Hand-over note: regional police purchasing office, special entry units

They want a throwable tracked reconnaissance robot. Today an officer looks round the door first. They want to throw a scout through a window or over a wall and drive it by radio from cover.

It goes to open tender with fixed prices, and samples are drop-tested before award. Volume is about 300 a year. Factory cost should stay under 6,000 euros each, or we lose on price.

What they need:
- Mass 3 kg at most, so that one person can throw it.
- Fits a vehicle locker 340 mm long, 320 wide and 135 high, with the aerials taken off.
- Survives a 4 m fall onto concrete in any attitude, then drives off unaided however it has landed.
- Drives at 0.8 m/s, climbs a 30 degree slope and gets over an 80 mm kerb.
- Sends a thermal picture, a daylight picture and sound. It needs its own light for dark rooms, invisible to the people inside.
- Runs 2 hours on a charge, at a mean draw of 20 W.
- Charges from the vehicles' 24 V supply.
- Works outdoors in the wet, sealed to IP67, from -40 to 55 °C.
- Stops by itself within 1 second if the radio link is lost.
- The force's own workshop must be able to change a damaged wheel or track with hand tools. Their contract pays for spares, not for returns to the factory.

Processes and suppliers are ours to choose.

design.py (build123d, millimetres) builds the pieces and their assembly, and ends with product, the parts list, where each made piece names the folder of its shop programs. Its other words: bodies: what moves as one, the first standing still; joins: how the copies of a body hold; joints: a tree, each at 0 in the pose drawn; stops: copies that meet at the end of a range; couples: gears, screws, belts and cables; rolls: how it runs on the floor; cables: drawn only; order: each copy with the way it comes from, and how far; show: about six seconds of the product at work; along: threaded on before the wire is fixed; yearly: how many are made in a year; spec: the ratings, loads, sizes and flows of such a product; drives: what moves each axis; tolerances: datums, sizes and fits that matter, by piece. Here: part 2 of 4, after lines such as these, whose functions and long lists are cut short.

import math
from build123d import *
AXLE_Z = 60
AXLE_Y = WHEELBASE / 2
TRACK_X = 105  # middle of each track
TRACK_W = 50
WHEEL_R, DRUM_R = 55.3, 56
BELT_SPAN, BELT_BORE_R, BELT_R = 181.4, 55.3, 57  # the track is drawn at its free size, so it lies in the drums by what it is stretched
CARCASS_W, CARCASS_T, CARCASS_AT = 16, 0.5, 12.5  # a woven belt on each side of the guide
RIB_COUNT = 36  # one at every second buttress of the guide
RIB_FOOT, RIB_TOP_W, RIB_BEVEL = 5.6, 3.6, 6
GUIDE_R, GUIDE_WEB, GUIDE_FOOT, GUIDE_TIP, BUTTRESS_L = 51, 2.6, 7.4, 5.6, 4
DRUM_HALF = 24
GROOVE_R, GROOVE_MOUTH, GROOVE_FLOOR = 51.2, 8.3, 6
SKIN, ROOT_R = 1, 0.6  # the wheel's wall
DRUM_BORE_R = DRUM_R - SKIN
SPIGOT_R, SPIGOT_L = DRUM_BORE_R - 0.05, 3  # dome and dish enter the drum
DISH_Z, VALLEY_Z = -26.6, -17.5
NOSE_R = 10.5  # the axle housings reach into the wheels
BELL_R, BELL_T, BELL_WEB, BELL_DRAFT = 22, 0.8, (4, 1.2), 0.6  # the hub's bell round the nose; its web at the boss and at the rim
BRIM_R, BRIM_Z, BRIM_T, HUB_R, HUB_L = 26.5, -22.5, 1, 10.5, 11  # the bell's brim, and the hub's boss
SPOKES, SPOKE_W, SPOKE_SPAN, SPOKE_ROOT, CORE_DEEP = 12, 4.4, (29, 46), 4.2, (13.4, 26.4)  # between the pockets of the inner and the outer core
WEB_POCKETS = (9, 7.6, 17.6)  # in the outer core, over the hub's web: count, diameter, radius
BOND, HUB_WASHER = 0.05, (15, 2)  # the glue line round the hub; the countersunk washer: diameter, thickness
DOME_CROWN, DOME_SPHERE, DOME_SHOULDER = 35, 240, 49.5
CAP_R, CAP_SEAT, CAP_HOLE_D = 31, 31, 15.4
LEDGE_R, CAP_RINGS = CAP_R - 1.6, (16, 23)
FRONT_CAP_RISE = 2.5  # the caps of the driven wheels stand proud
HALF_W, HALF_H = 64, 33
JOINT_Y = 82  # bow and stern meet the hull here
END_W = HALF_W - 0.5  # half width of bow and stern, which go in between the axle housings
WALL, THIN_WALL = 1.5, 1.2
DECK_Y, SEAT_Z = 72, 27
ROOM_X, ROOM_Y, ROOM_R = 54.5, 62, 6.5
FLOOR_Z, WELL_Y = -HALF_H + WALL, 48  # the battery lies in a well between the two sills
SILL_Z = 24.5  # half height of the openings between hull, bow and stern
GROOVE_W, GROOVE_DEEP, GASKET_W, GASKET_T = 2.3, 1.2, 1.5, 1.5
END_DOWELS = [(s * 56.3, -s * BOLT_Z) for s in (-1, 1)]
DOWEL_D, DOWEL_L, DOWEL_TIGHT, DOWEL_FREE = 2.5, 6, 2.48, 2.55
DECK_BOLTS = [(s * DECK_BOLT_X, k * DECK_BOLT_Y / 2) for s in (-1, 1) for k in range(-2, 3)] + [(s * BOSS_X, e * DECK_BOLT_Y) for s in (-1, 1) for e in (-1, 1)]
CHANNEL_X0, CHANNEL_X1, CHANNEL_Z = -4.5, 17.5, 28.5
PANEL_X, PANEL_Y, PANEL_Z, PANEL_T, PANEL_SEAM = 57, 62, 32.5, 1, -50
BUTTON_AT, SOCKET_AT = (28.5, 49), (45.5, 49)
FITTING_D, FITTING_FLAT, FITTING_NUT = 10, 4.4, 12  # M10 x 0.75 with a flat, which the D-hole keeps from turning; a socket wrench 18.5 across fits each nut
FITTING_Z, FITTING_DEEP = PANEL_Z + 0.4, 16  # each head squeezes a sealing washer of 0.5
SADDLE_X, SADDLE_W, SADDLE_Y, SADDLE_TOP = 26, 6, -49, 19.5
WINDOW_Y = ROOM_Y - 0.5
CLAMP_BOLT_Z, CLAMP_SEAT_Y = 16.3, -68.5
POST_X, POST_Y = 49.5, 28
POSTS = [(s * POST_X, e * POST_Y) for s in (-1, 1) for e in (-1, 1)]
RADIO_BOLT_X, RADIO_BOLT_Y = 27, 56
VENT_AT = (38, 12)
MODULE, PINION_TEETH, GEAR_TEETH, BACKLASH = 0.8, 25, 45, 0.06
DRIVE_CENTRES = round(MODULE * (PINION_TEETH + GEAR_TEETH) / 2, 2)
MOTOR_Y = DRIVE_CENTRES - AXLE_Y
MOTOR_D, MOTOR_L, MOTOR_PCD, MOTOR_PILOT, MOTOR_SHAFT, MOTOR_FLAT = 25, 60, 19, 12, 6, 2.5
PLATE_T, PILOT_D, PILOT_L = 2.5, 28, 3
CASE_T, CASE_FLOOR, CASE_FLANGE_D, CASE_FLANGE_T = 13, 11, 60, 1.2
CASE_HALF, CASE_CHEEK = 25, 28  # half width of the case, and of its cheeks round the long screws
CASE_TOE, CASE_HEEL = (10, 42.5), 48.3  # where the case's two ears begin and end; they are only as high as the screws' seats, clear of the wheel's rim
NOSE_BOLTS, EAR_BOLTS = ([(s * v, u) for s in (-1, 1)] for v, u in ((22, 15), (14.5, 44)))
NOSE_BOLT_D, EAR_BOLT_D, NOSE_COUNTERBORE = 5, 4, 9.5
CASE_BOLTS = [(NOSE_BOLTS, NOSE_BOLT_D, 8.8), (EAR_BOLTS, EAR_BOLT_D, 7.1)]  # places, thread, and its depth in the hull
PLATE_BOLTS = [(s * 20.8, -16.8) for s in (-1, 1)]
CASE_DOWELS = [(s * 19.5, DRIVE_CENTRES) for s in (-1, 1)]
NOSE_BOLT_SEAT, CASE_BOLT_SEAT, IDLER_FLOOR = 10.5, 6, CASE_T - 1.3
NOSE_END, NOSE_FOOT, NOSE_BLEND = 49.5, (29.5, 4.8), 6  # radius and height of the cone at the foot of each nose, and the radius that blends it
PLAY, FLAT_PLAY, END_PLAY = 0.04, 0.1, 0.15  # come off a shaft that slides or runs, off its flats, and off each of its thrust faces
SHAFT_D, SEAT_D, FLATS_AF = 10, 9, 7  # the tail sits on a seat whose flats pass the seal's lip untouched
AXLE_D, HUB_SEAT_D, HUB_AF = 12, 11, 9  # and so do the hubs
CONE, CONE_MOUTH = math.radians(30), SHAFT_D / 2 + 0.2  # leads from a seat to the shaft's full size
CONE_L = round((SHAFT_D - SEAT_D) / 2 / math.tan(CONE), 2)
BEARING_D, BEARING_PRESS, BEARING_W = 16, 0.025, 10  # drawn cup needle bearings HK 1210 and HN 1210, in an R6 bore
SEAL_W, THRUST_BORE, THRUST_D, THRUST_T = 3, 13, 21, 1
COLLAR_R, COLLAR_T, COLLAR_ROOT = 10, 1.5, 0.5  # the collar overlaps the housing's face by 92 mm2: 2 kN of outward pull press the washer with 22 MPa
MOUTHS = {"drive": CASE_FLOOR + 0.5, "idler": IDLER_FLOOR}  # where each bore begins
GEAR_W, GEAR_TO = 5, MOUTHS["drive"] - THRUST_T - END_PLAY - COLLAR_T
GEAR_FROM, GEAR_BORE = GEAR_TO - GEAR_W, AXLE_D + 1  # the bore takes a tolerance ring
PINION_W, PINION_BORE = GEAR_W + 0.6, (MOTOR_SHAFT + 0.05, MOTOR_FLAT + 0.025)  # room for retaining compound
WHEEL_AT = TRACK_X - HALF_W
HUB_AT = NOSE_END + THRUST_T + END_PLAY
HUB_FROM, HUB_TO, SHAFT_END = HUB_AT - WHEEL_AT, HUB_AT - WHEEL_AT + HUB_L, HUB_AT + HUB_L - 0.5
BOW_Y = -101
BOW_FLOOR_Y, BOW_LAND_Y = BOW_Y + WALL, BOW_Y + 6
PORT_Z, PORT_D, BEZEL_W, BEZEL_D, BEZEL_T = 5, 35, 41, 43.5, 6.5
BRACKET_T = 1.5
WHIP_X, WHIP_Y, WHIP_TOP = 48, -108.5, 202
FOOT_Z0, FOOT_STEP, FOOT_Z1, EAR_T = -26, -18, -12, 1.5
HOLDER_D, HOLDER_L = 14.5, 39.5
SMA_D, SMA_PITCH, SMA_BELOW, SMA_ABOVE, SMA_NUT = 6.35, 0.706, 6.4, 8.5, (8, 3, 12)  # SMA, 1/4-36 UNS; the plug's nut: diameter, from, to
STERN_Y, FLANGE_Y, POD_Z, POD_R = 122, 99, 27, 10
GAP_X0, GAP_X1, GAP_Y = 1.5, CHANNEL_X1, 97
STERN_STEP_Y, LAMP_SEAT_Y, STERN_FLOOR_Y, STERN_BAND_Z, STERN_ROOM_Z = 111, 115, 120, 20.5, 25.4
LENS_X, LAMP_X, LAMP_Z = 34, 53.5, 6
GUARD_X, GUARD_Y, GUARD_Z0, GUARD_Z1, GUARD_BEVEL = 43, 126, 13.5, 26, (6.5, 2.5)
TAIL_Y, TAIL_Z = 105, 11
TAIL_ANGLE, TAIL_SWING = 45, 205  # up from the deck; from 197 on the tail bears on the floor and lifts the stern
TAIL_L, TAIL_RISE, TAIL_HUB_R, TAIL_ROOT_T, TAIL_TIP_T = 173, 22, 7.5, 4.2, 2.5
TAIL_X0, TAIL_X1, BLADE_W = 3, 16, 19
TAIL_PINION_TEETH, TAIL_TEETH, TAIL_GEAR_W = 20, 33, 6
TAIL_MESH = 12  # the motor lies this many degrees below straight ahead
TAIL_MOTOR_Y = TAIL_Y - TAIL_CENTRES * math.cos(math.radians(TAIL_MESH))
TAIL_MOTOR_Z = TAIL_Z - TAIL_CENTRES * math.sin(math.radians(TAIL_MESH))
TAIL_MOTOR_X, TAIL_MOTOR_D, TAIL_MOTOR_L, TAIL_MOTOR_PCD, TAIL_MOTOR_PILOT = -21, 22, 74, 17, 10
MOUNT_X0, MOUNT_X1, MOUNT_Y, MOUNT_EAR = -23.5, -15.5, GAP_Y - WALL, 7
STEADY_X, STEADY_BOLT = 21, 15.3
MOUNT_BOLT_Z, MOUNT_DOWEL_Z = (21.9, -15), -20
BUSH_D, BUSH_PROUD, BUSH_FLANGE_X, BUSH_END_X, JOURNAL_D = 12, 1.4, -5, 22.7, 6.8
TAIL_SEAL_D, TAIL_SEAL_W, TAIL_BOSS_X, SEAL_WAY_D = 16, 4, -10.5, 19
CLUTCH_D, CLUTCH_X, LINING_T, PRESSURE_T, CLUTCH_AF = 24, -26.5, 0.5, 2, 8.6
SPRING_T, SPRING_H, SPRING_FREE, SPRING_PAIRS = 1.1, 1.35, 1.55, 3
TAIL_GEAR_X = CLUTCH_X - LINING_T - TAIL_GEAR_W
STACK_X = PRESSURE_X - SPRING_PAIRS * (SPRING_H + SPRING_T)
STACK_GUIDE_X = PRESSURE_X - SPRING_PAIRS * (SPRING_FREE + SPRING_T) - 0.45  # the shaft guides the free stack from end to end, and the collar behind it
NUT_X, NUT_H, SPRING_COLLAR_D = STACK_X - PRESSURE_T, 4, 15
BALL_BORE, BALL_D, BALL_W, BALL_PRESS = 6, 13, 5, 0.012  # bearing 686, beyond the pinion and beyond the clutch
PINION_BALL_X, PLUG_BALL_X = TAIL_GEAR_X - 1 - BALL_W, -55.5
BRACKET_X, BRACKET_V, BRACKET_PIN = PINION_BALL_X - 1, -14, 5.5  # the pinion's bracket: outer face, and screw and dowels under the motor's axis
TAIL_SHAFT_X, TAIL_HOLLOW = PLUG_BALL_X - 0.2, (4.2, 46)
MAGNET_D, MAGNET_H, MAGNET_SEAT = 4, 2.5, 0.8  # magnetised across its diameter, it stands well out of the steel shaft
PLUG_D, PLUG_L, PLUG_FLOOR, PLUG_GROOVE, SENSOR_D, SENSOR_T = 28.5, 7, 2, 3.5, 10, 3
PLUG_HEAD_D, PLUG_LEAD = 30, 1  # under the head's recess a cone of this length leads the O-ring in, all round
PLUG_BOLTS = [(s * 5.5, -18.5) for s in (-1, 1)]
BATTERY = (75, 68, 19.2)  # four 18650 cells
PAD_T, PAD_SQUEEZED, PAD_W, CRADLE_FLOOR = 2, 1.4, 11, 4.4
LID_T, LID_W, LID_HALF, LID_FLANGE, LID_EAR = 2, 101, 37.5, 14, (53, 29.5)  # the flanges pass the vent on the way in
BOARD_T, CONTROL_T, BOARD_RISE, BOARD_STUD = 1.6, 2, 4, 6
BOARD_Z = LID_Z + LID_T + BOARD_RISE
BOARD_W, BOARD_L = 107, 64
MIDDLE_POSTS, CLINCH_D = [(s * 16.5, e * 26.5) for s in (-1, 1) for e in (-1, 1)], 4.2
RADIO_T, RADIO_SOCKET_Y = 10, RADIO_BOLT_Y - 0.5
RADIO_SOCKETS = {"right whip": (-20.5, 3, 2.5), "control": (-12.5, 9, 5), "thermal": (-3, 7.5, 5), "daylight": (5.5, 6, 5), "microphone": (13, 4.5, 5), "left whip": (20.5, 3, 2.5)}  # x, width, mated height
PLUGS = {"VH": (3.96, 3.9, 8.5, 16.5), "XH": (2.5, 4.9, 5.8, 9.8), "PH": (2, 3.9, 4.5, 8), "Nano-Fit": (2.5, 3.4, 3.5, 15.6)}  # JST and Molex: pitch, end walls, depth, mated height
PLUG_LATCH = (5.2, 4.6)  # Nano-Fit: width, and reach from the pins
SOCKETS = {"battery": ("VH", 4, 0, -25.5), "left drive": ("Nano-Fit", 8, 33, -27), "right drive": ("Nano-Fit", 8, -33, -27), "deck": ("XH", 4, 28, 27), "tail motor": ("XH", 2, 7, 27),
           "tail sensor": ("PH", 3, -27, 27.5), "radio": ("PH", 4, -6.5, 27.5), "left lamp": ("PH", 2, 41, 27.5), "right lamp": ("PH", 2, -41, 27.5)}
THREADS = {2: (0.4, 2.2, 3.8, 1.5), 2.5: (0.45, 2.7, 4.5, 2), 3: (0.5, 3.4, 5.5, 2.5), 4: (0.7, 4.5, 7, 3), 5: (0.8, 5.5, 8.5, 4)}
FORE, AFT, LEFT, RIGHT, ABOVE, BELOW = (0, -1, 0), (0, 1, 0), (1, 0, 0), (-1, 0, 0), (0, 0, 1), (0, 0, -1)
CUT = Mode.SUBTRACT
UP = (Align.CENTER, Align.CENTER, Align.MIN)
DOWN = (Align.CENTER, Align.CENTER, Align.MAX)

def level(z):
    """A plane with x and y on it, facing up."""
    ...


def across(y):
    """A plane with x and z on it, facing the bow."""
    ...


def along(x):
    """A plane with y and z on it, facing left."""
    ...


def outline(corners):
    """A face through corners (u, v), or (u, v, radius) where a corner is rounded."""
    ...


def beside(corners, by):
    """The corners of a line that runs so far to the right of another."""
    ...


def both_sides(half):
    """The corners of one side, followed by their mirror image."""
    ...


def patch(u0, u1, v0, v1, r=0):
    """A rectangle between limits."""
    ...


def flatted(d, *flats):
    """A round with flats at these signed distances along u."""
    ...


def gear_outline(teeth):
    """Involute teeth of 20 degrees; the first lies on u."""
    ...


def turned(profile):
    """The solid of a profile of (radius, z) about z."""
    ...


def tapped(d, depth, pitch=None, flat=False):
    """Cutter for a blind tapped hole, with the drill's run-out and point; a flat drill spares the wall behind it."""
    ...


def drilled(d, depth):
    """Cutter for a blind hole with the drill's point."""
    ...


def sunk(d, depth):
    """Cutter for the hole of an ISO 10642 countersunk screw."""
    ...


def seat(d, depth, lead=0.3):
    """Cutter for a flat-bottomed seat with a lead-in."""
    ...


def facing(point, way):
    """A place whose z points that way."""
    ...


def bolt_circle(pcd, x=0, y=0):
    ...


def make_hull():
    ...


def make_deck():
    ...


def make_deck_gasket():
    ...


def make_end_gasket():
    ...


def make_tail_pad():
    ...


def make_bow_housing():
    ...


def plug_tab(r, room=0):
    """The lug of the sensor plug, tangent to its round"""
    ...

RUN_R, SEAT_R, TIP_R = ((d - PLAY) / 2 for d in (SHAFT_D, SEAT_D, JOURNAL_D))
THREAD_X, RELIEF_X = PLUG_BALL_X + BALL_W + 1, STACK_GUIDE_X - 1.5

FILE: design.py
TAIL_SHAFT = [(0, TAIL_SHAFT_X + MAGNET_SEAT), (MAGNET_D / 2 + 0.05, TAIL_SHAFT_X + MAGNET_SEAT), (MAGNET_D / 2 + 0.05, TAIL_SHAFT_X), (BALL_BORE / 2 - 0.4, TAIL_SHAFT_X),
              (BALL_BORE / 2, TAIL_SHAFT_X + 0.4), (BALL_BORE / 2, THREAD_X), (3.4, THREAD_X), (4, THREAD_X + 0.6), (4, RELIEF_X), (3.3, RELIEF_X), (3.3, STACK_GUIDE_X), (RUN_R, STACK_GUIDE_X),
              (RUN_R, CLUTCH_X), (CLUTCH_D / 2, CLUTCH_X), (CLUTCH_D / 2, CLUTCH_X + 2), (RUN_R + 1, CLUTCH_X + 2), (RUN_R, CLUTCH_X + 3.5), (RUN_R, TAIL_X0 - CONE_L), (SEAT_R, TAIL_X0),
              (SEAT_R, TAIL_X1 - 1.2), (TIP_R, TAIL_X1 - 0.2), (TIP_R, BUSH_END_X - 0.9), (TIP_R - 0.5, BUSH_END_X - 0.4), (0, BUSH_END_X - 0.4)]


def make_tail_shaft():
    with BuildPart() as shaft:
        with BuildSketch(Plane.XZ):
            add(outline(TAIL_SHAFT))
        revolve(axis=Axis.Z)
        for af, z0, z1 in ((FLATS_AF - FLAT_PLAY, TAIL_X0, TAIL_X1), (CLUTCH_AF - 0.2, RELIEF_X, TAIL_GEAR_X + 0.5)):
            with BuildSketch(level(z0)):
                with GridLocations(0, af + 2, 1, 2):
                    Rectangle(SHAFT_D, 2)
            extrude(amount=z1 - z0, mode=CUT)
        with Locations((0, 0, TAIL_SHAFT[-1][1])):
            add(drilled(*TAIL_HOLLOW), mode=CUT)
    return shaft.part


def bush_profile(bore, length, flange=0):
    """Up to the end that leads when it is pressed in, at z = length"""
    r, o = bore / 2, BUSH_D / 2 + 0.015
    back = [(r + 0.3, -1), (flange / 2, -1), (flange / 2, 0), (o, 0)] if flange else [(r + 0.3, 0), (o, 0)]
    return back + [(o, length - 0.3), (o - 0.3, length), (r, length), (r, back[0][1] + 0.3)]


RIGHT_BUSH = bush_profile(SHAFT_D, GAP_X0 + BUSH_PROUD - BUSH_FLANGE_X, TAIL_SEAL_D - 1)
LEFT_BUSH = bush_profile(JOURNAL_D, BUSH_END_X - GAP_X1 + BUSH_PROUD)


def make_turned(profile):
    with BuildPart() as piece:
        with BuildSketch(Plane.XZ):
            add(outline(profile))
        revolve(axis=Axis.Z)
    return piece.part


def make_flanged_bush():
    return make_turned(RIGHT_BUSH)


def make_plain_bush():
    return make_turned(LEFT_BUSH)


def make_spur(teeth, width, bore):
    with BuildPart() as gear:
        with BuildSketch():
            add(gear_outline(teeth))
            add(bore, mode=CUT)
        extrude(amount=width)
    return gear.part


def make_clutch_gear():
    """Turns freely on the tail's shaft between two linings"""
    with BuildPart() as gear:
        add(make_spur(TAIL_TEETH, TAIL_GEAR_W, flatted(SHAFT_D)))
        with Locations(facing((0, 0, 0), BELOW), facing((0, 0, TAIL_GEAR_W), ABOVE)):
            add(seat(SHAFT_D, 1), mode=CUT)
    return gear.part


def make_tail_pinion():
    return make_spur(TAIL_PINION_TEETH, TAIL_GEAR_W + 1, flatted(*PINION_BORE))


def make_clutch_disc(d, hole, thickness):
    with BuildPart() as disc:
        with BuildSketch():
            Circle(d / 2)
            add(hole, mode=CUT)
        extrude(amount=thickness)
    return disc.part


def make_clutch_lining():
    return make_clutch_disc(CLUTCH_D, flatted(SHAFT_D + 0.3), LINING_T)


def make_keyed_disc(d):
    return make_clutch_disc(d, flatted(SHAFT_D + 0.2, -CLUTCH_AF / 2, CLUTCH_AF / 2), PRESSURE_T)


def make_pressure_plate():
    return make_keyed_disc(CLUTCH_D)


def make_spring_collar():
    """Reaches over the end of the springs' guide, so that the nut stays clear of it even with the springs flat, and can't turn them"""
    return make_keyed_disc(SPRING_COLLAR_D)


def make_tail_motor_mount():
    """A socket for the gear head between two ears that are screwed to the stern; u points aft and v up from the motor's axis"""
    back, r, thick = MOUNT_Y - TAIL_MOTOR_Y, TAIL_MOTOR_D / 2 + 1.6, MOUNT_X1 - MOUNT_X0
    ear, top, foot, sole = back - MOUNT_EAR, SILL_Z - 0.3 - TAIL_MOTOR_Z, MOUNT_DOWEL_Z - 2.8 - TAIL_MOTOR_Z, BRACKET_V - 3.5
    with BuildPart() as mount:
        with BuildSketch():
            add(outline([(back, foot), (back, -7, 4.2), (r, -4, 8), (r, 4, 8), (back, 7, 4.2), (back, top), (ear, top), (ear, r), (-r, r, r), (-r, -5, 10), (-BRACKET_PIN - 2.5, sole, 2.5), (ear, sole), (ear, foot)]))
        extrude(amount=thick)
        with Locations((0, 0, thick)):
            add(seat(TAIL_MOTOR_D + 0.05, MOUNT_X1 - TAIL_MOTOR_X), mode=CUT)
            Cylinder(TAIL_MOTOR_PILOT / 2 + 0.1, thick, align=DOWN, mode=CUT)
        with Locations([facing((u, v, 0), BELOW) for u, v in bolt_circle(TAIL_MOTOR_PCD)]):
            add(sunk(2.5, 3), mode=CUT)
        for u, d in ((-BRACKET_PIN, DOWEL_TIGHT), (0, 3), (BRACKET_PIN, DOWEL_TIGHT)):
            with Locations((u, BRACKET_V)):
                Cylinder(d / 2, thick, align=UP, mode=CUT)
        for z, d in [(z, THREADS[2.5][1]) for z in MOUNT_BOLT_Z] + [(MOUNT_DOWEL_Z, DOWEL_FREE)]:
            with Locations(facing((back, z - TAIL_MOTOR_Z, thick / 2), LEFT)):
                Cylinder(d / 2, MOUNT_EAR, align=DOWN, mode=CUT)
    return mount.part


def make_pinion_bracket():
    """Its bearing beyond the pinion leaves the gear head 42% of the tooth force, at its face: 105 N in righting, 180 N when the clutch slips"""
    r, half, length, plate = BALL_D / 2 + 1.6, BRACKET_PIN + 2.5, MOUNT_X0 - BRACKET_X, PINION_BALL_X + BALL_W - BRACKET_X
    with BuildPart() as bracket:
        with BuildSketch():
            add(outline(both_sides([(half, BRACKET_V - 3.8, 2.5), (r, r, r - 0.1)])))
        extrude(amount=length)
        with BuildSketch(level(plate)):
            add(patch(-2 * r, 2 * r, BRACKET_V + 3.8, 2 * r))
        extrude(amount=length, mode=CUT)
        with Locations((0, 0, plate)):
            add(seat(BALL_D - BALL_PRESS, BALL_W), mode=CUT)
            Cylinder(BALL_D / 2 - 1, plate, align=DOWN, mode=CUT)
        with Locations(facing((0, BRACKET_V, 0), BELOW)):
            CounterBoreHole(1.7, 3, 3.5, depth=length)
        with Locations([(s * BRACKET_PIN, BRACKET_V, length) for s in (-1, 1)]):
            add(drilled(DOWEL_FREE, 4), mode=CUT)
    return bracket.part


def make_sensor_plug():
    """Closes the bore that the tail's shaft goes in by, carries its third bearing, and holds the angle sensor before its magnet"""
    r, head, tube, shoulder, groove = PLUG_D / 2 - 0.02, PLUG_HEAD_D / 2 - 0.15, BALL_D / 2 + 1.2, END_W + PLUG_BALL_X, PLUG_GROOVE
    with BuildPart() as plug:
        with BuildSketch(Plane.XZ):
            add(outline([(0, 0), (head, 0), (head, PLUG_FLOOR), (r, PLUG_FLOOR), (r, groove), (r - 1.15, groove), (r - 1.15, groove + 2), (r, groove + 2), (r, PLUG_L - 0.5),
                         (r - 0.5, PLUG_L), (r - 2.3, PLUG_L), (r - 2.3, PLUG_FLOOR), (tube, PLUG_FLOOR), (tube, shoulder + BALL_W), (0, shoulder + BALL_W)]))
        revolve(axis=Axis.Z)
        with BuildSketch():
            add(plug_tab(head))
        extrude(amount=PLUG_FLOOR)
        with Locations((0, 0, shoulder + BALL_W)):
            add(seat(BALL_D + 0.02, BALL_W), mode=CUT)
        # the sensor's seat, with a slot for its lead
        with BuildSketch(level(PLUG_FLOOR)):
            Circle(SENSOR_D / 2 + 0.25)
            add(patch(-tube - 1, 0, -1.7, 1.7))
        extrude(amount=shoulder + BALL_W, mode=CUT)
        with Locations([facing((u, v, 0), BELOW) for u, v in PLUG_BOLTS]):
            add(sunk(2, 3), mode=CUT)
    return plug.part


# ---------------------------------------------------------------- axles: v is up or down, u points to the middle of the robot
def case_outline(nose, notched=True):
    cheek = [(CASE_HALF, -1, 10), (CASE_CHEEK, 8, 10), (CASE_CHEEK, 19, 10)]
    return outline(both_sides([(CASE_HALF, -nose, 5), *cheek, (19, CASE_HEEL, 4.5)] + [(10.5, CASE_HEEL, 2), (6, CASE_TOE[1], 6.5)] * notched))


def case_flange(nose):
    """The round shield behind the wheel, blended into the case."""
    with BuildSketch() as flange:
        add(case_outline(nose))
        Circle(CASE_FLANGE_D / 2)
        fillet([v for v in flange.vertices() if abs(math.hypot(v.X, v.Y) - CASE_FLANGE_D / 2) < 0.01 and abs(v.X) < CASE_CHEEK + 1], 6.5)
    return flange.face()


NOSE = [(NOSE_FOOT[0], CASE_T), (NOSE_R, CASE_T + NOSE_FOOT[1], NOSE_BLEND), (NOSE_R, NOSE_END)]


def make_case(nose, seating):
    """What both housings share. The cone at the nose's foot spreads a landing's moment: 5.5 kN leave 340 MPa in the roof and 400 in the nose, of 503"""
    with BuildPart() as case:
        with BuildSketch(level(seating)):
            add(case_outline(nose))
        extrude(amount=CASE_T - seating)
        with BuildSketch(level(CASE_T)):
            add(case_flange(nose))
        extrude(amount=-CASE_FLANGE_T)
        with BuildSketch(level(CASE_BOLT_SEAT)):
            v, u = CASE_TOE
            add(outline(both_sides([(v - 9, u + 9), (CASE_CHEEK, u + v - CASE_CHEEK), (CASE_CHEEK, u + 10)])))
        extrude(amount=CASE_T, mode=CUT)
        add(turned([(0, CASE_T), *NOSE, (0, NOSE_END)]))
        with Locations([(v, u, NOSE_END) for v, u in NOSE_BOLTS]):
            CounterBoreHole(THREADS[NOSE_BOLT_D][1] / 2, NOSE_COUNTERBORE / 2, NOSE_END - NOSE_BOLT_SEAT)
        with Locations([(v, u, CASE_BOLT_SEAT) for v, u in EAR_BOLTS]):
            Hole(THREADS[EAR_BOLT_D][1] / 2)
    return case.part


def bearing_bore(mouth):
    """Cutter for one straight bore with a lead-in at each end; a stepped mandrel sets the depth of cups and seals"""
    r = (BEARING_D - BEARING_PRESS) / 2
    return turned([(0, mouth), (r + 0.4, mouth), (r, mouth + 0.4), (r, NOSE_END - 0.4), (r + 0.4, NOSE_END), (0, NOSE_END)])


def make_drive_housing():
    with BuildPart() as housing:
        add(make_case(21, PLATE_T))
        # gear room and bearings
        with BuildSketch(level(PLATE_T)):
            add(outline(both_sides([(v, u, 2.7) for v, u in ((13.5, -19.5), (23.4, -10.5), (21.6, -1), (15.8, 13), (16.6, 34), (10, 40.8))])))
        extrude(amount=CASE_FLOOR - PLATE_T, mode=CUT)
        Cylinder(THRUST_D / 2 + 0.25, MOUTHS["drive"], align=UP, mode=CUT)
        add(bearing_bore(MOUTHS["drive"]), mode=CUT)
        with Locations([facing((v, u, PLATE_T), BELOW) for v, u in PLATE_BOLTS]):
            add(tapped(2.5, 6.3), mode=CUT)
        with Locations([facing((v, u, PLATE_T), BELOW) for v, u in CASE_DOWELS]):
            add(drilled(DOWEL_TIGHT, 4.5), mode=CUT)
    return housing.part


def pilot_ring(bore):
    r = (PILOT_D - PLAY) / 2
    return Pos(0, DRIVE_CENTRES) * turned([(bore / 2, 0), (r, 0), (r, 0.3 - PILOT_L), (r - 0.3, -PILOT_L), (bore / 2, -PILOT_L)])


def make_motor_plate():
    """Closes the gear room on flange sealant, carries the motor and is piloted in the hull"""
    with BuildPart() as plate:
        with BuildSketch():
            add(case_outline(21, notched=False))
            with Locations((0, DRIVE_CENTRES)):
                Circle(MOTOR_PILOT / 2, mode=CUT)
            for bolts, d, _ in CASE_BOLTS:
                with Locations(bolts):
                    Circle(THREADS[d][1] / 2, mode=CUT)
            with Locations(CASE_DOWELS):
                Circle(DOWEL_FREE / 2, mode=CUT)
        extrude(amount=PLATE_T)
        add(pilot_ring(MOTOR_D + 0.3))
        with BuildSketch(level(PLATE_T)):
            add(outline(both_sides([(13, -19, 2.7), (23, -10, 2.7), (23, 7.5, 2.7), (15, 12, 2.7)])))
        extrude(amount=THIN_WALL - PLATE_T, mode=CUT)
        with Locations([(v, u, PLATE_T) for v, u in bolt_circle(MOTOR_PCD, 0, DRIVE_CENTRES)]):
            add(sunk(2.5, PLATE_T), mode=CUT)
        with Locations([facing((v, u, 0), BELOW) for v, u in PLATE_BOLTS]):
            add(sunk(2.5, PLATE_T), mode=CUT)
    return plate.part


# one side of the hollow toward the hull, which reaches round the pilot's tube
IDLER_HOLLOW = [(PILOT_D / 2, DRIVE_CENTRES - PILOT_D / 2, PILOT_D / 2), (PILOT_D / 2, 35.5, 2.1), (20, 29.5, 2.1), (16.1, 19, 4), (16.1, 10, 4), (23.2, 0, 8), (23.8, -25.8, 3.8)]


def make_idler_housing():
    with BuildPart() as housing:
        add(make_case(27, 0))
        add(pilot_ring(MOTOR_D))
        with BuildSketch():
            add(outline(both_sides(IDLER_HOLLOW)))
            with Locations((0, DRIVE_CENTRES)):
                Circle(MOTOR_D / 2)
        extrude(amount=IDLER_FLOOR, mode=CUT)
        add(bearing_bore(MOUTHS["idler"]), mode=CUT)
    return housing.part


# The shaft is the needles' raceway. Collar and hub run against a thrust washer at each end of the nose; the hub seats on the cone
CONE_AT, SHAFT_THREAD, SHAFT_HOLLOW, SHAFT_MOUTH = HUB_AT + 5, 9, (9, 47), 6.8  # the hollow: diameter, and where it ends; the thread's mouth clears the screw's head
COLLAR_AT = {kind: mouth - THRUST_T - END_PLAY - COLLAR_T for kind, mouth in MOUTHS.items()}
CLIP_GROOVE = (5.75, GEAR_FROM - 1.1, GEAR_FROM)  # DIN 471: radius, from, to
RACE_R, SPINDLE_R, HUB_SEAT_R = AXLE_D / 2, (AXLE_D - PLAY) / 2, (HUB_SEAT_D - PLAY) / 2
GROUND = [(RACE_R, NOSE_END), (SPINDLE_R, HUB_AT), (SPINDLE_R, CONE_AT), (HUB_SEAT_R, CONE_AT + CONE_L), (HUB_SEAT_R, SHAFT_END - 0.5)]


def shaft_profile(collar):
    return [(COLLAR_R, collar), (COLLAR_R, collar + COLLAR_T), (RACE_R, collar + COLLAR_T, COLLAR_ROOT), *GROUND, (HUB_SEAT_R - 0.5, SHAFT_END)]


DRIVE_SHAFT = [(RACE_R - 0.4, GEAR_FROM - 2.1), (RACE_R, GEAR_FROM - 1.7), (RACE_R, GEAR_TO, COLLAR_ROOT)] + shaft_profile(COLLAR_AT["drive"])
IDLER_SHAFT = shaft_profile(COLLAR_AT["idler"])


def make_wheel_shaft(profile, groove=None):
    start, (hollow, end) = profile[0][1], SHAFT_HOLLOW
    with BuildPart() as shaft:
        with BuildSketch(Plane.XZ):
            add(outline([(0, start), *profile, (0, SHAFT_END)]))
            if groove:
                add(patch(groove[0], AXLE_D, *groove[1:]), mode=CUT)
        revolve(axis=Axis.Z)
        with BuildSketch(level(CONE_AT + CONE_L)):
            with GridLocations(HUB_AF - FLAT_PLAY + 2, 0, 2, 1):
                Rectangle(2, AXLE_D)
        extrude(amount=HUB_L, mode=CUT)
        with Locations((0, 0, SHAFT_END)):
            add(tapped(5, SHAFT_THREAD), mode=CUT)
            Cone(0, SHAFT_MOUTH / 2, SHAFT_MOUTH / 2, align=DOWN, mode=CUT)
        with Locations(facing((0, 0, start), BELOW)):
            add(drilled(hollow, end - start), mode=CUT)
    return shaft.part


def make_drive_shaft():
    return make_wheel_shaft(DRIVE_SHAFT, CLIP_GROOVE)


def make_idler_shaft():
    return make_wheel_shaft(IDLER_SHAFT)


GEAR_RECESS, GEAR_WEB = (9, 15), 1.5


def make_drive_gear():
    """Sits on a tolerance ring, which slips at 2.5 N m: the gear head then has 1.4 N m and 150 N, and the teeth 85 MPa"""
    with BuildPart() as gear:
        add(make_spur(GEAR_TEETH, GEAR_W, flatted(GEAR_BORE)))
        with BuildSketch():
            Circle(GEAR_RECESS[1])
            Circle(GEAR_RECESS[0], mode=CUT)
        extrude(amount=GEAR_W - GEAR_WEB, mode=CUT)
        with Locations(facing((0, 0, 0), BELOW), facing((0, 0, GEAR_W), ABOVE)):
            add(seat(GEAR_BORE, 1), mode=CUT)
    return gear.part


def make_drive_pinion():
    return make_spur(PINION_TEETH, PINION_W, flatted(*PINION_BORE))


def make_strap(r, face, ear, bolt, half):
    """A U round a motor's axis; its feet lie at face and its screws' heads at ear."""
    with BuildPart() as strap:
        with BuildSketch():
            add(outline(both_sides([(half, face), (half, ear), (r + 1.4, ear), (r + 1.4, 4 - r, 8), (r - 6, -r - 2.3, 8)])))
            Circle(r, mode=CUT)
            add(patch(-r, r, 0, face), mode=CUT)
        extrude(amount=SADDLE_W / 2, both=True)
        with Locations([facing((s * bolt, face, 0), AFT) for s in (-1, 1)]):
            Cylinder(1.35, face - ear, align=DOWN, mode=CUT)
    return strap.part


def make_motor_cap():
    """Presses the motor into the hull's saddle; it stands 0.5 clear of it"""
    return make_strap(MOTOR_D / 2, -WINDOW_Y - 0.5 - MOTOR_Y, CLAMP_SEAT_Y - MOTOR_Y, CLAMP_BOLT_Z, SADDLE_TOP)


def make_tail_motor_steady():
    """With the stern's wall it rings the motor 0.2 clear, and catches its free end in a landing"""
    face = MOUNT_Y - TAIL_MOTOR_Y
    return make_strap(TAIL_MOTOR_D / 2 + 0.2, face, face - MOUNT_EAR, STEADY_BOLT, STEADY_BOLT + 2.3)


# ---------------------------------------------------------------- wheels and tracks
# A wheel is a closed skin of cold-flexible polyether TPU, 95 Shore A, round a core of expanded polypropylene, 150 g/l, on a rigid hub. A fall of 4 m brings 120 J
#   flat, on four wheels: 17 mm, 3.6 kN at the floor and 3 at the axle; on an end, two wheels: 22 mm, 5.2 kN at the floor and 4.5 at the axle, which has 5.5 at -40 C
#   on the side, two wheels: 13 mm, 6.5 kN, through the hub and the thrust washer to the nose, none of it through a bearing
# The cores are flamed and bonded to the hub with polyolefin adhesive, so that they bear all round it, on 6,000 mm2: 0.8 MPa on an end, while the spokes between the pockets crush at 1.1.
BELL_MOUTH, HUB_CONE = BELL_R + BELL_DRAFT, CONE_AT - WHEEL_AT
HUB_OUTSIDE = [(HUB_R - 1.4, HUB_TO), (HUB_R + 0.2, HUB_FROM + BELL_WEB[0], 2), (BELL_R, HUB_FROM + BELL_WEB[1], 2), (BELL_MOUTH, BRIM_Z + BRIM_T, 1), (BRIM_R, BRIM_Z + BRIM_T)]
HUB_INSIDE = [(BELL_MOUTH - BELL_T, BRIM_Z), (BELL_R - BELL_T, HUB_FROM, 2), (RACE_R + 0.3, HUB_FROM)]
HUB_HOLE = HUB_AF - 0.5  # what the broach starts from
HUB_BORE = [(RACE_R, HUB_FROM + 0.3), (RACE_R, HUB_CONE), (HUB_HOLE / 2, HUB_CONE + (RACE_R - HUB_HOLE / 2) / math.tan(CONE))]


def make_hub():
    """A bell that reaches back over the housing's nose, with a brim that keeps it round; its boss sits on the shaft's end, cone and flats"""
    with BuildPart() as hub:
        with BuildSketch(Plane.XZ):
            add(outline(HUB_OUTSIDE + [(BRIM_R, BRIM_Z)] + HUB_INSIDE + HUB_BORE + [(HUB_HOLE / 2, HUB_TO)]))
        revolve(axis=Axis.Z)
        with BuildSketch(level(HUB_FROM)):
            add(flatted(HUB_SEAT_D, -HUB_AF / 2, HUB_AF / 2))
        extrude(amount=HUB_L, mode=CUT)
    return hub.part


RIDGE = [(GROOVE_R - SKIN - 0.1, GROOVE_FLOOR / 2 + 0.8), (DRUM_BORE_R - 0.2, GROOVE_MOUTH / 2 + 0.8)]  # the groove's back, inside the drum

def make_wheel_drum():
    half = [(GROOVE_R, GROOVE_FLOOR / 2, ROOT_R), (DRUM_R, GROOVE_MOUTH / 2), (DRUM_R, DRUM_HALF - 2.5), (DRUM_R - 0.3, DRUM_HALF), (DRUM_BORE_R, DRUM_HALF), (*RIDGE[1], ROOT_R), RIDGE[0]]
    with BuildPart() as drum:
        with BuildSketch(Plane.XZ):
            add(outline(half + [(RIDGE[0][0] - 0.1, 0)] + [(r, -z, *rest) for r, z, *rest in reversed(half)]))
        revolve(axis=Axis.Z)
    return drum.part


def crown(r, rise=0):
    """Height of the wheel's domed face at a radius."""
    return DOME_CROWN + rise - DOME_SPHERE + math.sqrt(DOME_SPHERE ** 2 - r ** 2)


def corners_at(sketch, *points):
    return [sketch.vertices().sort_by_distance((*point, 0))[0] for point in points]


def make_wheel_dome():
    w, lip, bore = SKIN, CAP_R + 0.65, SPIGOT_R - 1.1
    back, shoulder = lip + SKIN, DOME_SHOULDER - 0.25
    with BuildPart() as dome:
        with BuildSketch(Plane.XZ) as section:
            with BuildLine():
                Polyline((lip, crown(lip)), (lip - 0.1, CAP_SEAT), (LEDGE_R, CAP_SEAT), (LEDGE_R, CAP_SEAT - w), (back - 0.1, CAP_SEAT - w), (back, crown(back) - w))
                RadiusArc((back, crown(back) - w), (shoulder, crown(shoulder) - w), DOME_SPHERE - w)
                RadiusArc((shoulder, crown(shoulder) - w), (bore, DRUM_HALF + 0.3), 4.7)
                Polyline((bore, DRUM_HALF + 0.3), (bore + 0.1, DRUM_HALF - SPIGOT_L), (SPIGOT_R - 0.2, DRUM_HALF - SPIGOT_L), (SPIGOT_R, DRUM_HALF), (WHEEL_R, DRUM_HALF), (WHEEL_R, DRUM_HALF + 0.4))
                RadiusArc((WHEEL_R, DRUM_HALF + 0.4), (DOME_SHOULDER, crown(DOME_SHOULDER)), -5.7)
                RadiusArc((DOME_SHOULDER, crown(DOME_SHOULDER)), (lip, crown(lip)), -DOME_SPHERE)
            make_face()
            fillet(corners_at(section, (back, crown(back) - w)), ROOT_R / 2)
            fillet(corners_at(section, (lip, CAP_SEAT)), 0.2)
        revolve(axis=Axis.Z)
    return dome.part


def make_wheel_cap(rise):
    """Its tube is bonded to the hub's boss, which shuts the wheel against mud; a raised cap stands on the core with two ring ribs"""
    w, hole, edge, skirt = SKIN, CAP_HOLE_D / 2, CAP_R - 1.2, LEDGE_R - 1
    boss = hole + w + 0.3
    with BuildPart() as cap:
        with BuildSketch(Plane.XZ) as section:
            with BuildLine():
                Polyline((hole + 0.9, crown(hole + 0.9, rise)), (hole + 0.25, crown(hole, rise) - 0.7), (hole, HUB_TO), (hole + SKIN, HUB_TO), (boss, crown(boss, rise) - w))
                RadiusArc((boss, crown(boss, rise) - w), (skirt, crown(skirt, rise) - w), DOME_SPHERE - w)
                Polyline((skirt, crown(skirt, rise) - w), (skirt + 0.1, CAP_SEAT - w), (LEDGE_R - 0.2, CAP_SEAT - w), (LEDGE_R - 0.1, CAP_SEAT), (CAP_R, CAP_SEAT), (CAP_R - 0.05, crown(edge, rise) - 1.2))
                RadiusArc((CAP_R - 0.05, crown(edge, rise) - 1.2), (edge, crown(edge, rise)), -1.3)
                RadiusArc((edge, crown(edge, rise)), (hole + 0.9, crown(hole + 0.9, rise)), -DOME_SPHERE)
            make_face()
            fillet(corners_at(section, (boss, crown(boss, rise) - w), (skirt, crown(skirt, rise) - w)), ROOT_R)
            for r in CAP_RINGS * bool(rise):
                low, high = crown(r) - w, crown(r, rise) - w / 2
                add(outline([(r - 0.38, low), (r + 0.38, low), (r + 0.42, high), (r - 0.42, high)]))
        revolve(axis=Axis.Z)
    return cap.part


def make_drive_cap():
    return make_wheel_cap(FRONT_CAP_RISE)


def make_idler_cap():
    return make_wheel_cap(0)


# the dish's face toward the hull, from its rim to the hub's brim, and its back
DISH_FACE = [(WHEEL_R, -DRUM_HALF), (WHEEL_R, DISH_Z, 1.6), (46.5, DISH_Z, 5), (38, VALLEY_Z, 3), (BRIM_R + 5, VALLEY_Z, 1.5), (BRIM_R + 2, BRIM_Z - SKIN, 2), (BELL_MOUTH - BELL_T, BRIM_Z - SKIN)]
DISH_BACK = [(SPIGOT_R - 1.1, DISH_Z + SKIN, ROOT_R), *beside(DISH_FACE, SKIN)[2:]]


def make_wheel_dish():
    """The wheel's inner face, a ring round the hub's mouth."""
    spigot = [(SPIGOT_R - 1, SPIGOT_L - DRUM_HALF), (SPIGOT_R - 0.2, SPIGOT_L - DRUM_HALF), (SPIGOT_R, -DRUM_HALF)]
    return make_turned(DISH_FACE + DISH_BACK[::-1] + spigot)


CORE_RIM = [(RIDGE[0][0] - 0.3, 0), (RIDGE[0][0] - 0.1, RIDGE[0][1] + 0.1), (DRUM_BORE_R - 0.25, RIDGE[1][1] + 0.2, 1), (DRUM_BORE_R + 0.1, DRUM_HALF - SPIGOT_L - 0.2), (SPIGOT_R - 1.15, DRUM_HALF - SPIGOT_L - 0.2)]
CORE_BORE_R = BELL_MOUTH + BOND + BELL_DRAFT * (BRIM_Z + BRIM_T) / (HUB_FROM + BELL_WEB[1] - BRIM_Z - BRIM_T)  # where the two cores meet


def make_core(profile, depth):
    """One half of the foam, bonded to the hub and pressed into the drum; its pockets set how hard it lands"""
    half = math.pi / SPOKES
    with BuildPart() as core:
        with BuildSketch(Plane.XZ):
            add(outline(profile))
        revolve(axis=Axis.Z)
        with BuildSketch():
            with PolarLocations(0, SPOKES):
                add(outline(both_sides([((r * math.sin(half) - SPOKE_W / 2) / math.cos(half), r, SPOKE_ROOT) for r in SPOKE_SPAN])))
            with PolarLocations(WEB_POCKETS[2], WEB_POCKETS[0]):
                Circle(WEB_POCKETS[1] / 2)
        extrude(amount=abs(depth), dir=(0, 0, math.copysign(1, depth)), taper=1.5, mode=CUT)
    return core.part


def make_inner_core():
    bore = [(BRIM_R + 1.8, BRIM_Z + BRIM_T, 1), (BELL_MOUTH + BOND, BRIM_Z + BRIM_T, 1.2), (CORE_BORE_R, 0)]
    return make_core([(r, -z, *rest) for r, z, *rest in CORE_RIM] + [(SPIGOT_R - 1.3, DISH_Z + SKIN, 1), *DISH_BACK[1:-2], *bore], -CORE_DEEP[0])


def make_outer_core():
    under = lambda r: (r, crown(r) - SKIN - 0.05)
    tube, ledge = CAP_HOLE_D / 2 + SKIN, CAP_SEAT - SKIN - 0.1
    top = [(SPIGOT_R - 1.25, crown(SPIGOT_R - 1.3) - SKIN + 0.05, 5.2), under((CAP_R + DOME_SHOULDER) / 2), under(CAP_R + 3), (CAP_R + 2, ledge), (LEDGE_R - 1.5, ledge), under(LEDGE_R - 2.5), *(under(r) for r in CAP_RINGS[::-1]), under(tube + 0.8)]
    bore = [(r + BOND, z + BOND, *rest) for r, z, *rest in HUB_OUTSIDE[:3]]
    return make_core(CORE_RIM + top + [(tube + 0.1, HUB_TO + BOND), *bore, (CORE_BORE_R, 0)], CORE_DEEP[1])


def track_stations(r):
    """Places at even steps along the belt; u points along it and v outward."""
    middle = (BELT_BORE_R + BELT_R) / 2
    half, places = BELT_SPAN + math.pi * middle, []
    for k in range(2 * RIB_COUNT):
        side, s = divmod((k + 0.5) * half / RIB_COUNT, half)
        turn = max(s - BELT_SPAN, 0) / middle
        place = Pos(r * math.cos(turn), min(s, BELT_SPAN) - BELT_SPAN / 2 + r * math.sin(turn)) * Rot(0, 0, math.degrees(turn) - 90)
        places.append(Rot(0, 0, 180 * side) * place)
    return places


def belt_loop(inner, outer):
    with BuildSketch() as loop:
        SlotCenterToCenter(BELT_SPAN, 2 * outer, rotation=90)
        SlotCenterToCenter(BELT_SPAN, 2 * inner, rotation=90, mode=CUT)
    return loop.face()


def make_track_carcass():
    with BuildPart() as carcass:
        extrude(belt_loop(BELT_BORE_R, BELT_BORE_R + CARCASS_T), amount=CARCASS_W / 2, both=True)
    return carcass.part


CARCASSES = [Pos(0, 0, s * CARCASS_AT) for s in (-1, 1)]


# The track is a stretch-fit belt. It is moulded over two woven belts, 710.3 inside, and the way round the drums is 717.9: 7.6 mm of stretch pull 90 N in each span.
# Wet, at a friction of 0.2, a drum then passes 3.1 N m. The mould's core holds the belts' length to 0.5; with small drums (1.7), short centres (0.3) and -40 C (1.8) too, 40 N and 1.3 N m are left.
# It is laid in one groove and wound into the other by turning that wheel, with 1.2 N m.
def make_track():
    """z is across it."""
    high, deep = AXLE_Z - BELT_R, GUIDE_R - BELT_BORE_R + 0.3
    with BuildPart(mode=Mode.PRIVATE) as rib:
        with BuildSketch():
            Polygon((-RIB_FOOT / 2 - 0.2, -0.5), (RIB_FOOT / 2 + 0.2, -0.5), (RIB_TOP_W / 2, high), (-RIB_TOP_W / 2, high), align=None)
        extrude(amount=TRACK_W / 2, both=True)
        with BuildSketch(Plane.YZ):
            add(outline([(-0.5, -TRACK_W / 2 + 0.2), (high, RIB_BEVEL - TRACK_W / 2), (high, TRACK_W / 2 - RIB_BEVEL), (-0.5, TRACK_W / 2 - 0.2)]))
        extrude(amount=RIB_FOOT, both=True, mode=Mode.INTERSECT)
    with BuildPart(mode=Mode.PRIVATE) as buttress:
        with BuildSketch(Plane.YZ):
            add(outline([(0.6, -GUIDE_FOOT / 2), (0.6, GUIDE_FOOT / 2), (deep, GUIDE_TIP / 2), (deep, -GUIDE_TIP / 2)]))
        extrude(amount=BUTTRESS_L / 2, both=True)
    with BuildPart() as track:
        for r, width in ((BELT_BORE_R, TRACK_W), (GUIDE_R, GUIDE_WEB)):
            extrude(belt_loop(r, BELT_R), amount=width / 2, both=True)
        with Locations(CARCASSES):
            add(make_track_carcass(), mode=CUT)
        with Locations(track_stations(BELT_R)[::2]):
            add(rib.part)
        # buttresses on both sides of the guide, which runs in the drums' grooves
        with Locations(track_stations(BELT_BORE_R)):
            add(buttress.part)
    return track.part


# ---------------------------------------------------------------- battery holder and control board
def make_battery_cradle():
    """A tray of expanded polypropylene, 150 g/l, backed by the hull's walls: at 1.1 MPa, 5 mm of a wall take the pack's 8 J."""
    (x, y, z), post = BATTERY, POST_Y - 4.3
    high, side, end = CRADLE_FLOOR + z, ROOM_X - 0.2, WELL_Y - 0.2
    with BuildPart() as cradle:
        with BuildSketch():
            add(outline(both_sides([(POST_X - 4.8, -end, 3), (POST_X - 4.8, -post, 2), (side, -post, ROOM_R), (side, post, ROOM_R), (POST_X - 4.8, post, 2), (POST_X - 4.8, end, 3)])))
        extrude(amount=high, taper=1)
        with BuildSketch(along(0)):
            add([outline([(e * WELL_Y, -SILL_Z - FLOOR_Z + 2), (e * WELL_Y, high + 1), (e * (y / 2 + 5), high + 1)]) for e in (-1, 1)])
        extrude(amount=ROOM_X, both=True, mode=CUT)
        # the pack's bed, and a notch for its lead
        with BuildSketch(level(CRADLE_FLOOR)):
            RectangleRounded(x - 0.6, y - 0.6, 1)
        extrude(amount=z, taper=-1, mode=CUT)
        with BuildSketch(across(0)):
            add(outline(both_sides([(8, CRADLE_FLOOR + 6, 3), (9, high + 1)])))
        extrude(amount=WELL_Y, mode=CUT)
    return cradle.part


def make_battery_pad():
    with BuildPart() as pad:
        with BuildSketch():
            RectangleRounded(BATTERY[0] - 12, PAD_W, 3)
        extrude(amount=PAD_T)
    return pad.part


def lid_base():
    """Wider than the flanges, for the corner posts; it blends into them before the bends begin."""
    (x, y), neck = LID_EAR, LID_W / 2
    with BuildSketch() as base:
        add(outline(both_sides([(x, 0), (x, y, 3), (neck, y + x - neck, 3), (neck, LID_HALF - 2 * LID_T)])))
        mirror(about=Plane.XZ)
    return base.sketch


def lid_holes():
    with BuildSketch() as holes:
        with GridLocations(33, 24, 3, 2):
            RectangleRounded(26, 19, 4)
        with Locations(POSTS):
            Circle(1.35)
        with Locations(MIDDLE_POSTS):
            Circle(CLINCH_D / 2)
    return holes.sketch


def make_battery_lid():
    """Its two flanges carry the battery and the board in a landing on the back."""
    with BuildPart() as lid:
        with BuildSketch(along(0)):
            add(outline(both_sides([(LID_HALF, 0, 2 * LID_T), (LID_HALF, LID_FLANGE), (LID_HALF - LID_T, LID_FLANGE), (LID_HALF - LID_T, LID_T, LID_T)])))
        extrude(amount=LID_W / 2, both=True)
        fillet(lid.edges().filter_by(Axis.Y).group_by(Axis.Z)[-1], 3)
        extrude(lid_base(), amount=LID_T)
        extrude(lid_holes(), amount=LID_T, mode=CUT)
    return lid.part


def make_control_board():
    """On eight screws it bends by 500 microstrain at 400 g."""
    _, pins, *battery_at = SOCKETS["battery"]
    with BuildPart() as board:
        with BuildSketch():
            RectangleRounded(BOARD_W, BOARD_L, 3)
            with Locations(POSTS + MIDDLE_POSTS):
                Circle(1.35, mode=CUT)
            with Locations(tuple(battery_at)), GridLocations(PLUGS["VH"][0], 0, pins, 1):
                Circle(0.85, mode=CUT)
        extrude(amount=CONTROL_T)
    return board.part


# ---------------------------------------------------------------- bought parts
def make_screw(d, length, head="cap"):
    """ISO 4762 cap screw, ISO 10642 countersunk screw or ISO 4026 set screw."""
    _, _, across_head, key = THREADS[d]
    top = d if head == "cap" else 0
    crest = {"cap": [(d / 2, 0), (across_head / 2, 0), (across_head / 2, d)], "sunk": [(d / 2, -0.62 * d), (1.12 * d, 0)], "set": [(d / 2, 0)]}[head]
    with BuildPart() as screw:
        add(turned([(0, -length), (0.38 * d, -length), (d / 2, 0.12 * d - length), *crest, (0, top)]))
        with BuildSketch(level(top)):
            RegularPolygon(key / 2 * (1 if head == "cap" else 0.7), 6, major_radius=False)
        extrude(amount=-0.45 * d, mode=CUT)
    return screw.part


def make_ring(bore, outside, width):
    """A washer, grommet or bearing ring."""
    return make_turned([(bore / 2, 0), (outside / 2, 0), (outside / 2, width), (bore / 2, width)])


def make_sunk_washer(d, outside, thickness):
    with BuildPart() as washer:
        Cylinder(outside / 2, thickness, align=UP)
        with Locations((0, 0, thickness)):
            add(sunk(d, d), mode=CUT)
    return washer.part


def make_dowel():
    r = DOWEL_D / 2
    return make_turned([(0, 0), (r - 0.25, 0), (r, 0.25), (r, DOWEL_L - 0.25), (r - 0.25, DOWEL_L), (0, DOWEL_L)])


def make_lip_seal(shaft, outside, width):
    """The lip is drawn as it is sold, a little under the shaft's size."""
    r, o = shaft / 2, outside / 2 + 0.15
    return make_turned([(r + 0.2, 0), (o, 0), (o, width), (r + 0.2, width), (r - 0.4, width - 0.6), (r - 0.4, 0.6)])


def make_o_ring(bore, cord):
    with BuildPart() as ring:
        Torus((bore + cord) / 2, cord / 2)
    return ring.part


def make_circlip(bore, outside):
    with BuildPart() as clip:
        with BuildSketch():
            Circle(outside / 2)
            Circle(bore / 2, mode=CUT)
            add(patch(0, outside, -1.5, 1.5), mode=CUT)
        extrude(amount=1)
    return clip.part


def make_disc_spring():
    """DIN 2093 A20, 20 x 10.2 x 1.1, pressed from its free 1.55."""
    return make_turned([(5.1, 0), (10, SPRING_H - SPRING_T), (10, SPRING_H), (5.1, SPRING_T)])


def make_nut(bore, af, height):
    with BuildPart() as nut:
        with BuildSketch():
            RegularPolygon(af / 2, 6, major_radius=False)
            Circle(bore / 2, mode=CUT)
        extrude(amount=height)
    return nut.part


def make_standoff(length, stud):
    with BuildPart() as standoff:
        with BuildSketch():
            RegularPolygon(2.25, 6, major_radius=False)
        extrude(amount=length)
        Cylinder(1.25, stud, align=DOWN)
        with Locations((0, 0, length)):
            Cylinder(1.25, min(length - 0.6, 6.5), align=DOWN, mode=CUT)
    return standoff.part


def make_gear_motor(d, length, head, pilot, pcd):
    """The case of a planetary gear motor; its face is at z = 0, and its leads leave the cap at the far end."""
    r = d / 2
    with BuildPart() as motor:
        add(turned([(MOTOR_SHAFT / 2 + 0.03, 1.5), (pilot / 2 - 0.02, 1.5), (pilot / 2 - 0.02, 0), (r, 0), (r, -head), (r - 0.5, -head), (r - 0.5, -head - 0.6), (r, -head - 0.6),
                    (r, 5 - length), (r - 1.5, 5 - length), (r - 1.5, -length), (0, -length), (0, -8.1), (MOTOR_SHAFT / 2 + 0.03, -8.1)]))
        with Locations(bolt_circle(pcd)):
            Cylinder(1.25, 5, align=DOWN, mode=CUT)
    return motor.part


def make_motor_shaft(length, shoulder):
    with BuildPart() as shaft:
        add(turned([(0, -8), (MOTOR_SHAFT / 2, -8), (MOTOR_SHAFT / 2, length - 0.4), (MOTOR_SHAFT / 2 - 0.4, length), (0, length)]))
        with BuildSketch(level(shoulder)):
            add(patch(MOTOR_FLAT, MOTOR_SHAFT, -MOTOR_SHAFT, MOTOR_SHAFT))
        extrude(amount=length, mode=CUT)
    return shaft.part


def make_camera(width, depth, lens_d, lens_l, pitch):
    """The body lies under z = 0, the lens above."""
    with BuildPart() as camera:
        with BuildSketch():
            RectangleRounded(width, width, 2)
        extrude(amount=-depth)
        add(turned([(0, 0), (lens_d / 2, 0), (lens_d / 2, lens_l), (lens_d / 2 - 1.5, lens_l), (lens_d / 2 - 3, lens_l - 1), (0, lens_l - 0.3)]))
        with Locations((pitch / 2, pitch / 2), (-pitch / 2, -pitch / 2)):
            Cylinder(1, 4.5, align=DOWN, mode=CUT)
    return camera.part


def make_disc(d, height):
    """A pane, magnet, microphone or sensor."""
    with BuildPart() as disc:
        Cylinder(d / 2, height, align=UP)
    return disc.part


def make_battery():
    with BuildPart() as battery:
        with BuildSketch(Plane.XZ):
            RectangleRounded(BATTERY[0], BATTERY[2], 6)
        extrude(amount=BATTERY[1] / 2, both=True)
    return battery.part


def make_radio():
    """Its sockets, drawn with their plugs, face the deck's opening."""
    with BuildPart() as radio:
        with BuildSketch():
            add(patch(-RADIO_BOLT_X - 4, RADIO_BOLT_X + 4, -4, 20, 2))
            with GridLocations(2 * RADIO_BOLT_X, 0, 2, 1):
                Circle(1.35, mode=CUT)
        extrude(amount=3)
        with BuildSketch():
            add(patch(4 - RADIO_BOLT_X, RADIO_BOLT_X - 4, -4, 20, 2))
        extrude(amount=RADIO_T)
        for x, width, height in RADIO_SOCKETS.values():
            with Locations((x, RADIO_SOCKET_Y - RADIO_BOLT_Y, RADIO_T)):
                Box(width, 3, height, align=UP)
    return radio.part


def make_plug(series, pins):
    """A keyed socket with its plug in it."""
    pitch, ends, depth, height = PLUGS[series]
    width = pitch * (pins - 1) + ends
    with BuildPart() as plug:
        Box(width, depth, 0.7 * height, align=UP)
        Box(width - 1, 0.8 * depth, height, align=UP)
        if series == "Nano-Fit":
            Box(*PLUG_LATCH, 0.85 * height, align=(Align.CENTER, Align.MAX, Align.MIN))
    return plug.part


def make_antenna_jack():
    """An SMA bulkhead jack; its lead leaves a hollow at the lower end."""
    r = SMA_D / 2
    with BuildPart() as jack:
        add(turned([(0, 2 - SMA_BELOW), (2.1, 2 - SMA_BELOW), (2.1, -SMA_BELOW), (r, -SMA_BELOW), (r, SMA_ABOVE), (0, SMA_ABOVE)]))
        with BuildSketch():
            RegularPolygon(4, 6, major_radius=False)
        extrude(amount=1.6)
    return jack.part


def make_whip():
    top, (d, low, high) = WHIP_TOP - FOOT_Z1, SMA_NUT
    return make_turned([(0, SMA_ABOVE), (SMA_D / 2, SMA_ABOVE), (SMA_D / 2, low), (d / 2, low), (d / 2, high), (1.2, high), (1.2, HOLDER_L + 15), (0.85, top - 7), (1.6, top - 6), (1.6, top, 0.8), (0, top)])


def make_panel_fitting(head_d, crown_d, depth):
    """A sealed panel fitting with a low head, and a flat on its thread."""
    r, head, top = FITTING_D / 2, head_d / 2, crown_d / 2
    with BuildPart() as fitting:
        add(turned([(0, -depth), (r - 0.8, -depth), (r - 0.8, -7), (r, -7), (r, 0), (head, 0), (head, 0.7), (head - 0.7, 1.4), (top + 0.5, 1.4), (top + 0.5, 0.8), (top, 0.8), (top, 1.5), (0, 1.5)]))
        with BuildSketch():
            add(patch(FITTING_FLAT, 2 * r, -r, r))
        extrude(amount=-depth, mode=CUT)
    return fitting.part


def make_vent():
    return make_turned([(0, -4.5), (3, -4.5), (3, 0), (5, 0), (5, 3.5, 1), (0, 3.5)])


def make_lamp():
    return make_turned([(0, 0), (2.9, 0), (2.9, 1), (2.4, 1), (2.4, 5.4, 2.4), (0, 5.4)])


# ---------------------------------------------------------------- places
HULL = Pos(0, 0, AXLE_Z)
SIDES = (1, -1)
CORNERS = [(s, e) for e in (-1, 1) for s in SIDES]  # front left, front right, rear left, rear right
FRONT, REAR, KINDS = CORNERS[:2], CORNERS[2:], {-1: "drive", 1: "idler"}


def in_hull(point, way=(0, 0, 1)):
    return HULL * facing(point, way)


def on_bow(x, z, out=0):
    """Upright on the bow's face."""
    return HULL * Plane((x, BOW_Y - out, z), LEFT, FORE).location


def on_stern(x, y, z, turn=0):
    """Upright in the stern, facing aft."""
    return HULL * Plane((x, y, z), RIGHT, AFT).location * Rot(0, 0, turn)


def axle(side, end, z=0):
    return HULL * Pos(side * HALF_W, end * AXLE_Y) * Rot(0, 90 * side, 0) * Rot(0, 0, 90 + 90 * end) * Pos(0, 0, z)


def wheel(side, end, z=0):
    return axle(side, end, WHEEL_AT + z)


def motor(side):
    return axle(side, -1) * Pos(0, DRIVE_CENTRES)


def crosswise(x, y=TAIL_Y, z=TAIL_Z, turn=0):
    """With z along the robot's x, and u aft."""
    return HULL * Plane((x, y, z), AFT, LEFT).location * Rot(0, 0, turn)


def sockets(series, pins):
    return [socket for socket in SOCKETS.values() if socket[:2] == (series, pins)]


def meshed(toward, teeth, pinion_teeth):
    """The turn that puts a gap of the pinion before the gear's tooth."""
    return toward + 180 + (180 + toward * teeth) / pinion_teeth


PINION_TURN = meshed(90, GEAR_TEETH, PINION_TEETH)
TAIL_PINION_TURN = meshed(180 + TAIL_MESH, TAIL_TEETH, TAIL_PINION_TEETH)
TAIL = HULL * Pos(0, TAIL_Y, TAIL_Z) * Rot(-TAIL_ANGLE, 0, 0)
TAIL_MOTOR = crosswise(TAIL_MOTOR_X, TAIL_MOTOR_Y, TAIL_MOTOR_Z) * Rot(180, 0, 0)
MOUNT, BRACKET = (crosswise(x, TAIL_MOTOR_Y, TAIL_MOTOR_Z) for x in (MOUNT_X0, BRACKET_X))
BALLS = [crosswise(PINION_BALL_X, TAIL_MOTOR_Y, TAIL_MOTOR_Z), crosswise(PLUG_BALL_X)]
SPRINGS = [crosswise(STACK_X + k * (SPRING_H + SPRING_T) + j * SPRING_T + k % 2 * SPRING_H) * Rot(k % 2 * 180, 0, 0) for k in reversed(range(SPRING_PAIRS)) for j in (1, 0)]
THERMAL = on_bow(0, PORT_Z, BOW_Y - BOW_LAND_Y - BRACKET_T)
CAMERA = on_stern(LENS_X, STERN_STEP_Y - BRACKET_T, 0)
LAMP_BOARDS = [HULL * Plane((s * LAMP_X, LAMP_SEAT_Y, 0), (s, 0, 0), FORE).location for s in SIDES]
GUARDS = [on_stern((GUARD_X + END_W) / 2, STERN_Y - POD_R, s * (POD_Z - POD_R), 90 - 90 * s) for s in SIDES]
OVER = Rot(180, 0, 0)
TAIL_SHAFT_TURN = -TAIL_ANGLE - 90
BOARD_TOP = BOARD_Z + CONTROL_T
BATTERY_Z = FLOOR_Z + CRADLE_FLOOR + BATTERY[2] / 2
PINION_AT = GEAR_FROM - 0.5
SEALS = [axle(*corner, NOSE_END - SEAL_W - 0.2) for corner in CORNERS] + [axle(*corner, MOUTHS["idler"] + 0.2) for corner in REAR]
THRUSTS = [axle(side, end, z) for side, end in CORNERS for z in (MOUTHS[KINDS[end]] - THRUST_T, NOSE_END)]
TRACKS = [HULL * along(s * TRACK_X).location * Rot(0, 0, 90) for s in SIDES]

if __name__ == "__main__":
    screw_2x5, screw_25x12, sunk_25x6, dowel = make_screw(2, 5), make_screw(2.5, 12), make_screw(2.5, 6, "sunk"), make_dowel()
    assembly = Compound(children=[
        HULL * make_hull(),  # Hull-1
        HULL * make_deck(),  # Deck-1
        in_hull((0, 0, SEAT_Z - GROOVE_DEEP)) * make_deck_gasket(),  # Deck gasket-1
        *[in_hull((x, y, HALF_H)) * make_screw(2.5, 10, "sunk") for x, y in DECK_BOLTS],  # Deck screw, thread lock
        in_hull(((CHANNEL_X0 + CHANNEL_X1) / 2, TAIL_Y - TAIL_L + 4, CHANNEL_Z)) * make_tail_pad(),  # Tail pad-1
        *[in_hull((*at, PANEL_Z)) * make_ring(FITTING_D, 14, 0.5) for at in (BUTTON_AT, SOCKET_AT)],  # Sealing washer
        in_hull((*BUTTON_AT, FITTING_Z)) * make_panel_fitting(14, 9, FITTING_DEEP),  # Power button-1
        in_hull((*SOCKET_AT, FITTING_Z)) * make_panel_fitting(17, 12, FITTING_DEEP),  # Charging socket-1
        *[in_hull((*at, PANEL_Z - PANEL_T), BELOW) * make_nut(FITTING_D, FITTING_NUT, 2) for at in (BUTTON_AT, SOCKET_AT)],  # Panel nut
        in_hull((-ROOM_X - THIN_WALL, *VENT_AT), RIGHT) * make_vent(),  # Vent-1
        in_hull((-ROOM_X, *VENT_AT), LEFT) * make_nut(6, 8, 2),  # Vent nut-1
        *[HULL * across(e * (JOINT_Y - GROOVE_DEEP)).location * Rot(90 + 90 * e, 0, 0) * make_end_gasket() for e in (-1, 1)],  # End gasket
        *[in_hull((x, e * (JOINT_Y - 3.5), z), (0, e, 0)) * dowel for e in (-1, 1) for x, z in END_DOWELS],  # End dowel

        HULL * make_bow_housing(),  # Bow housing-1
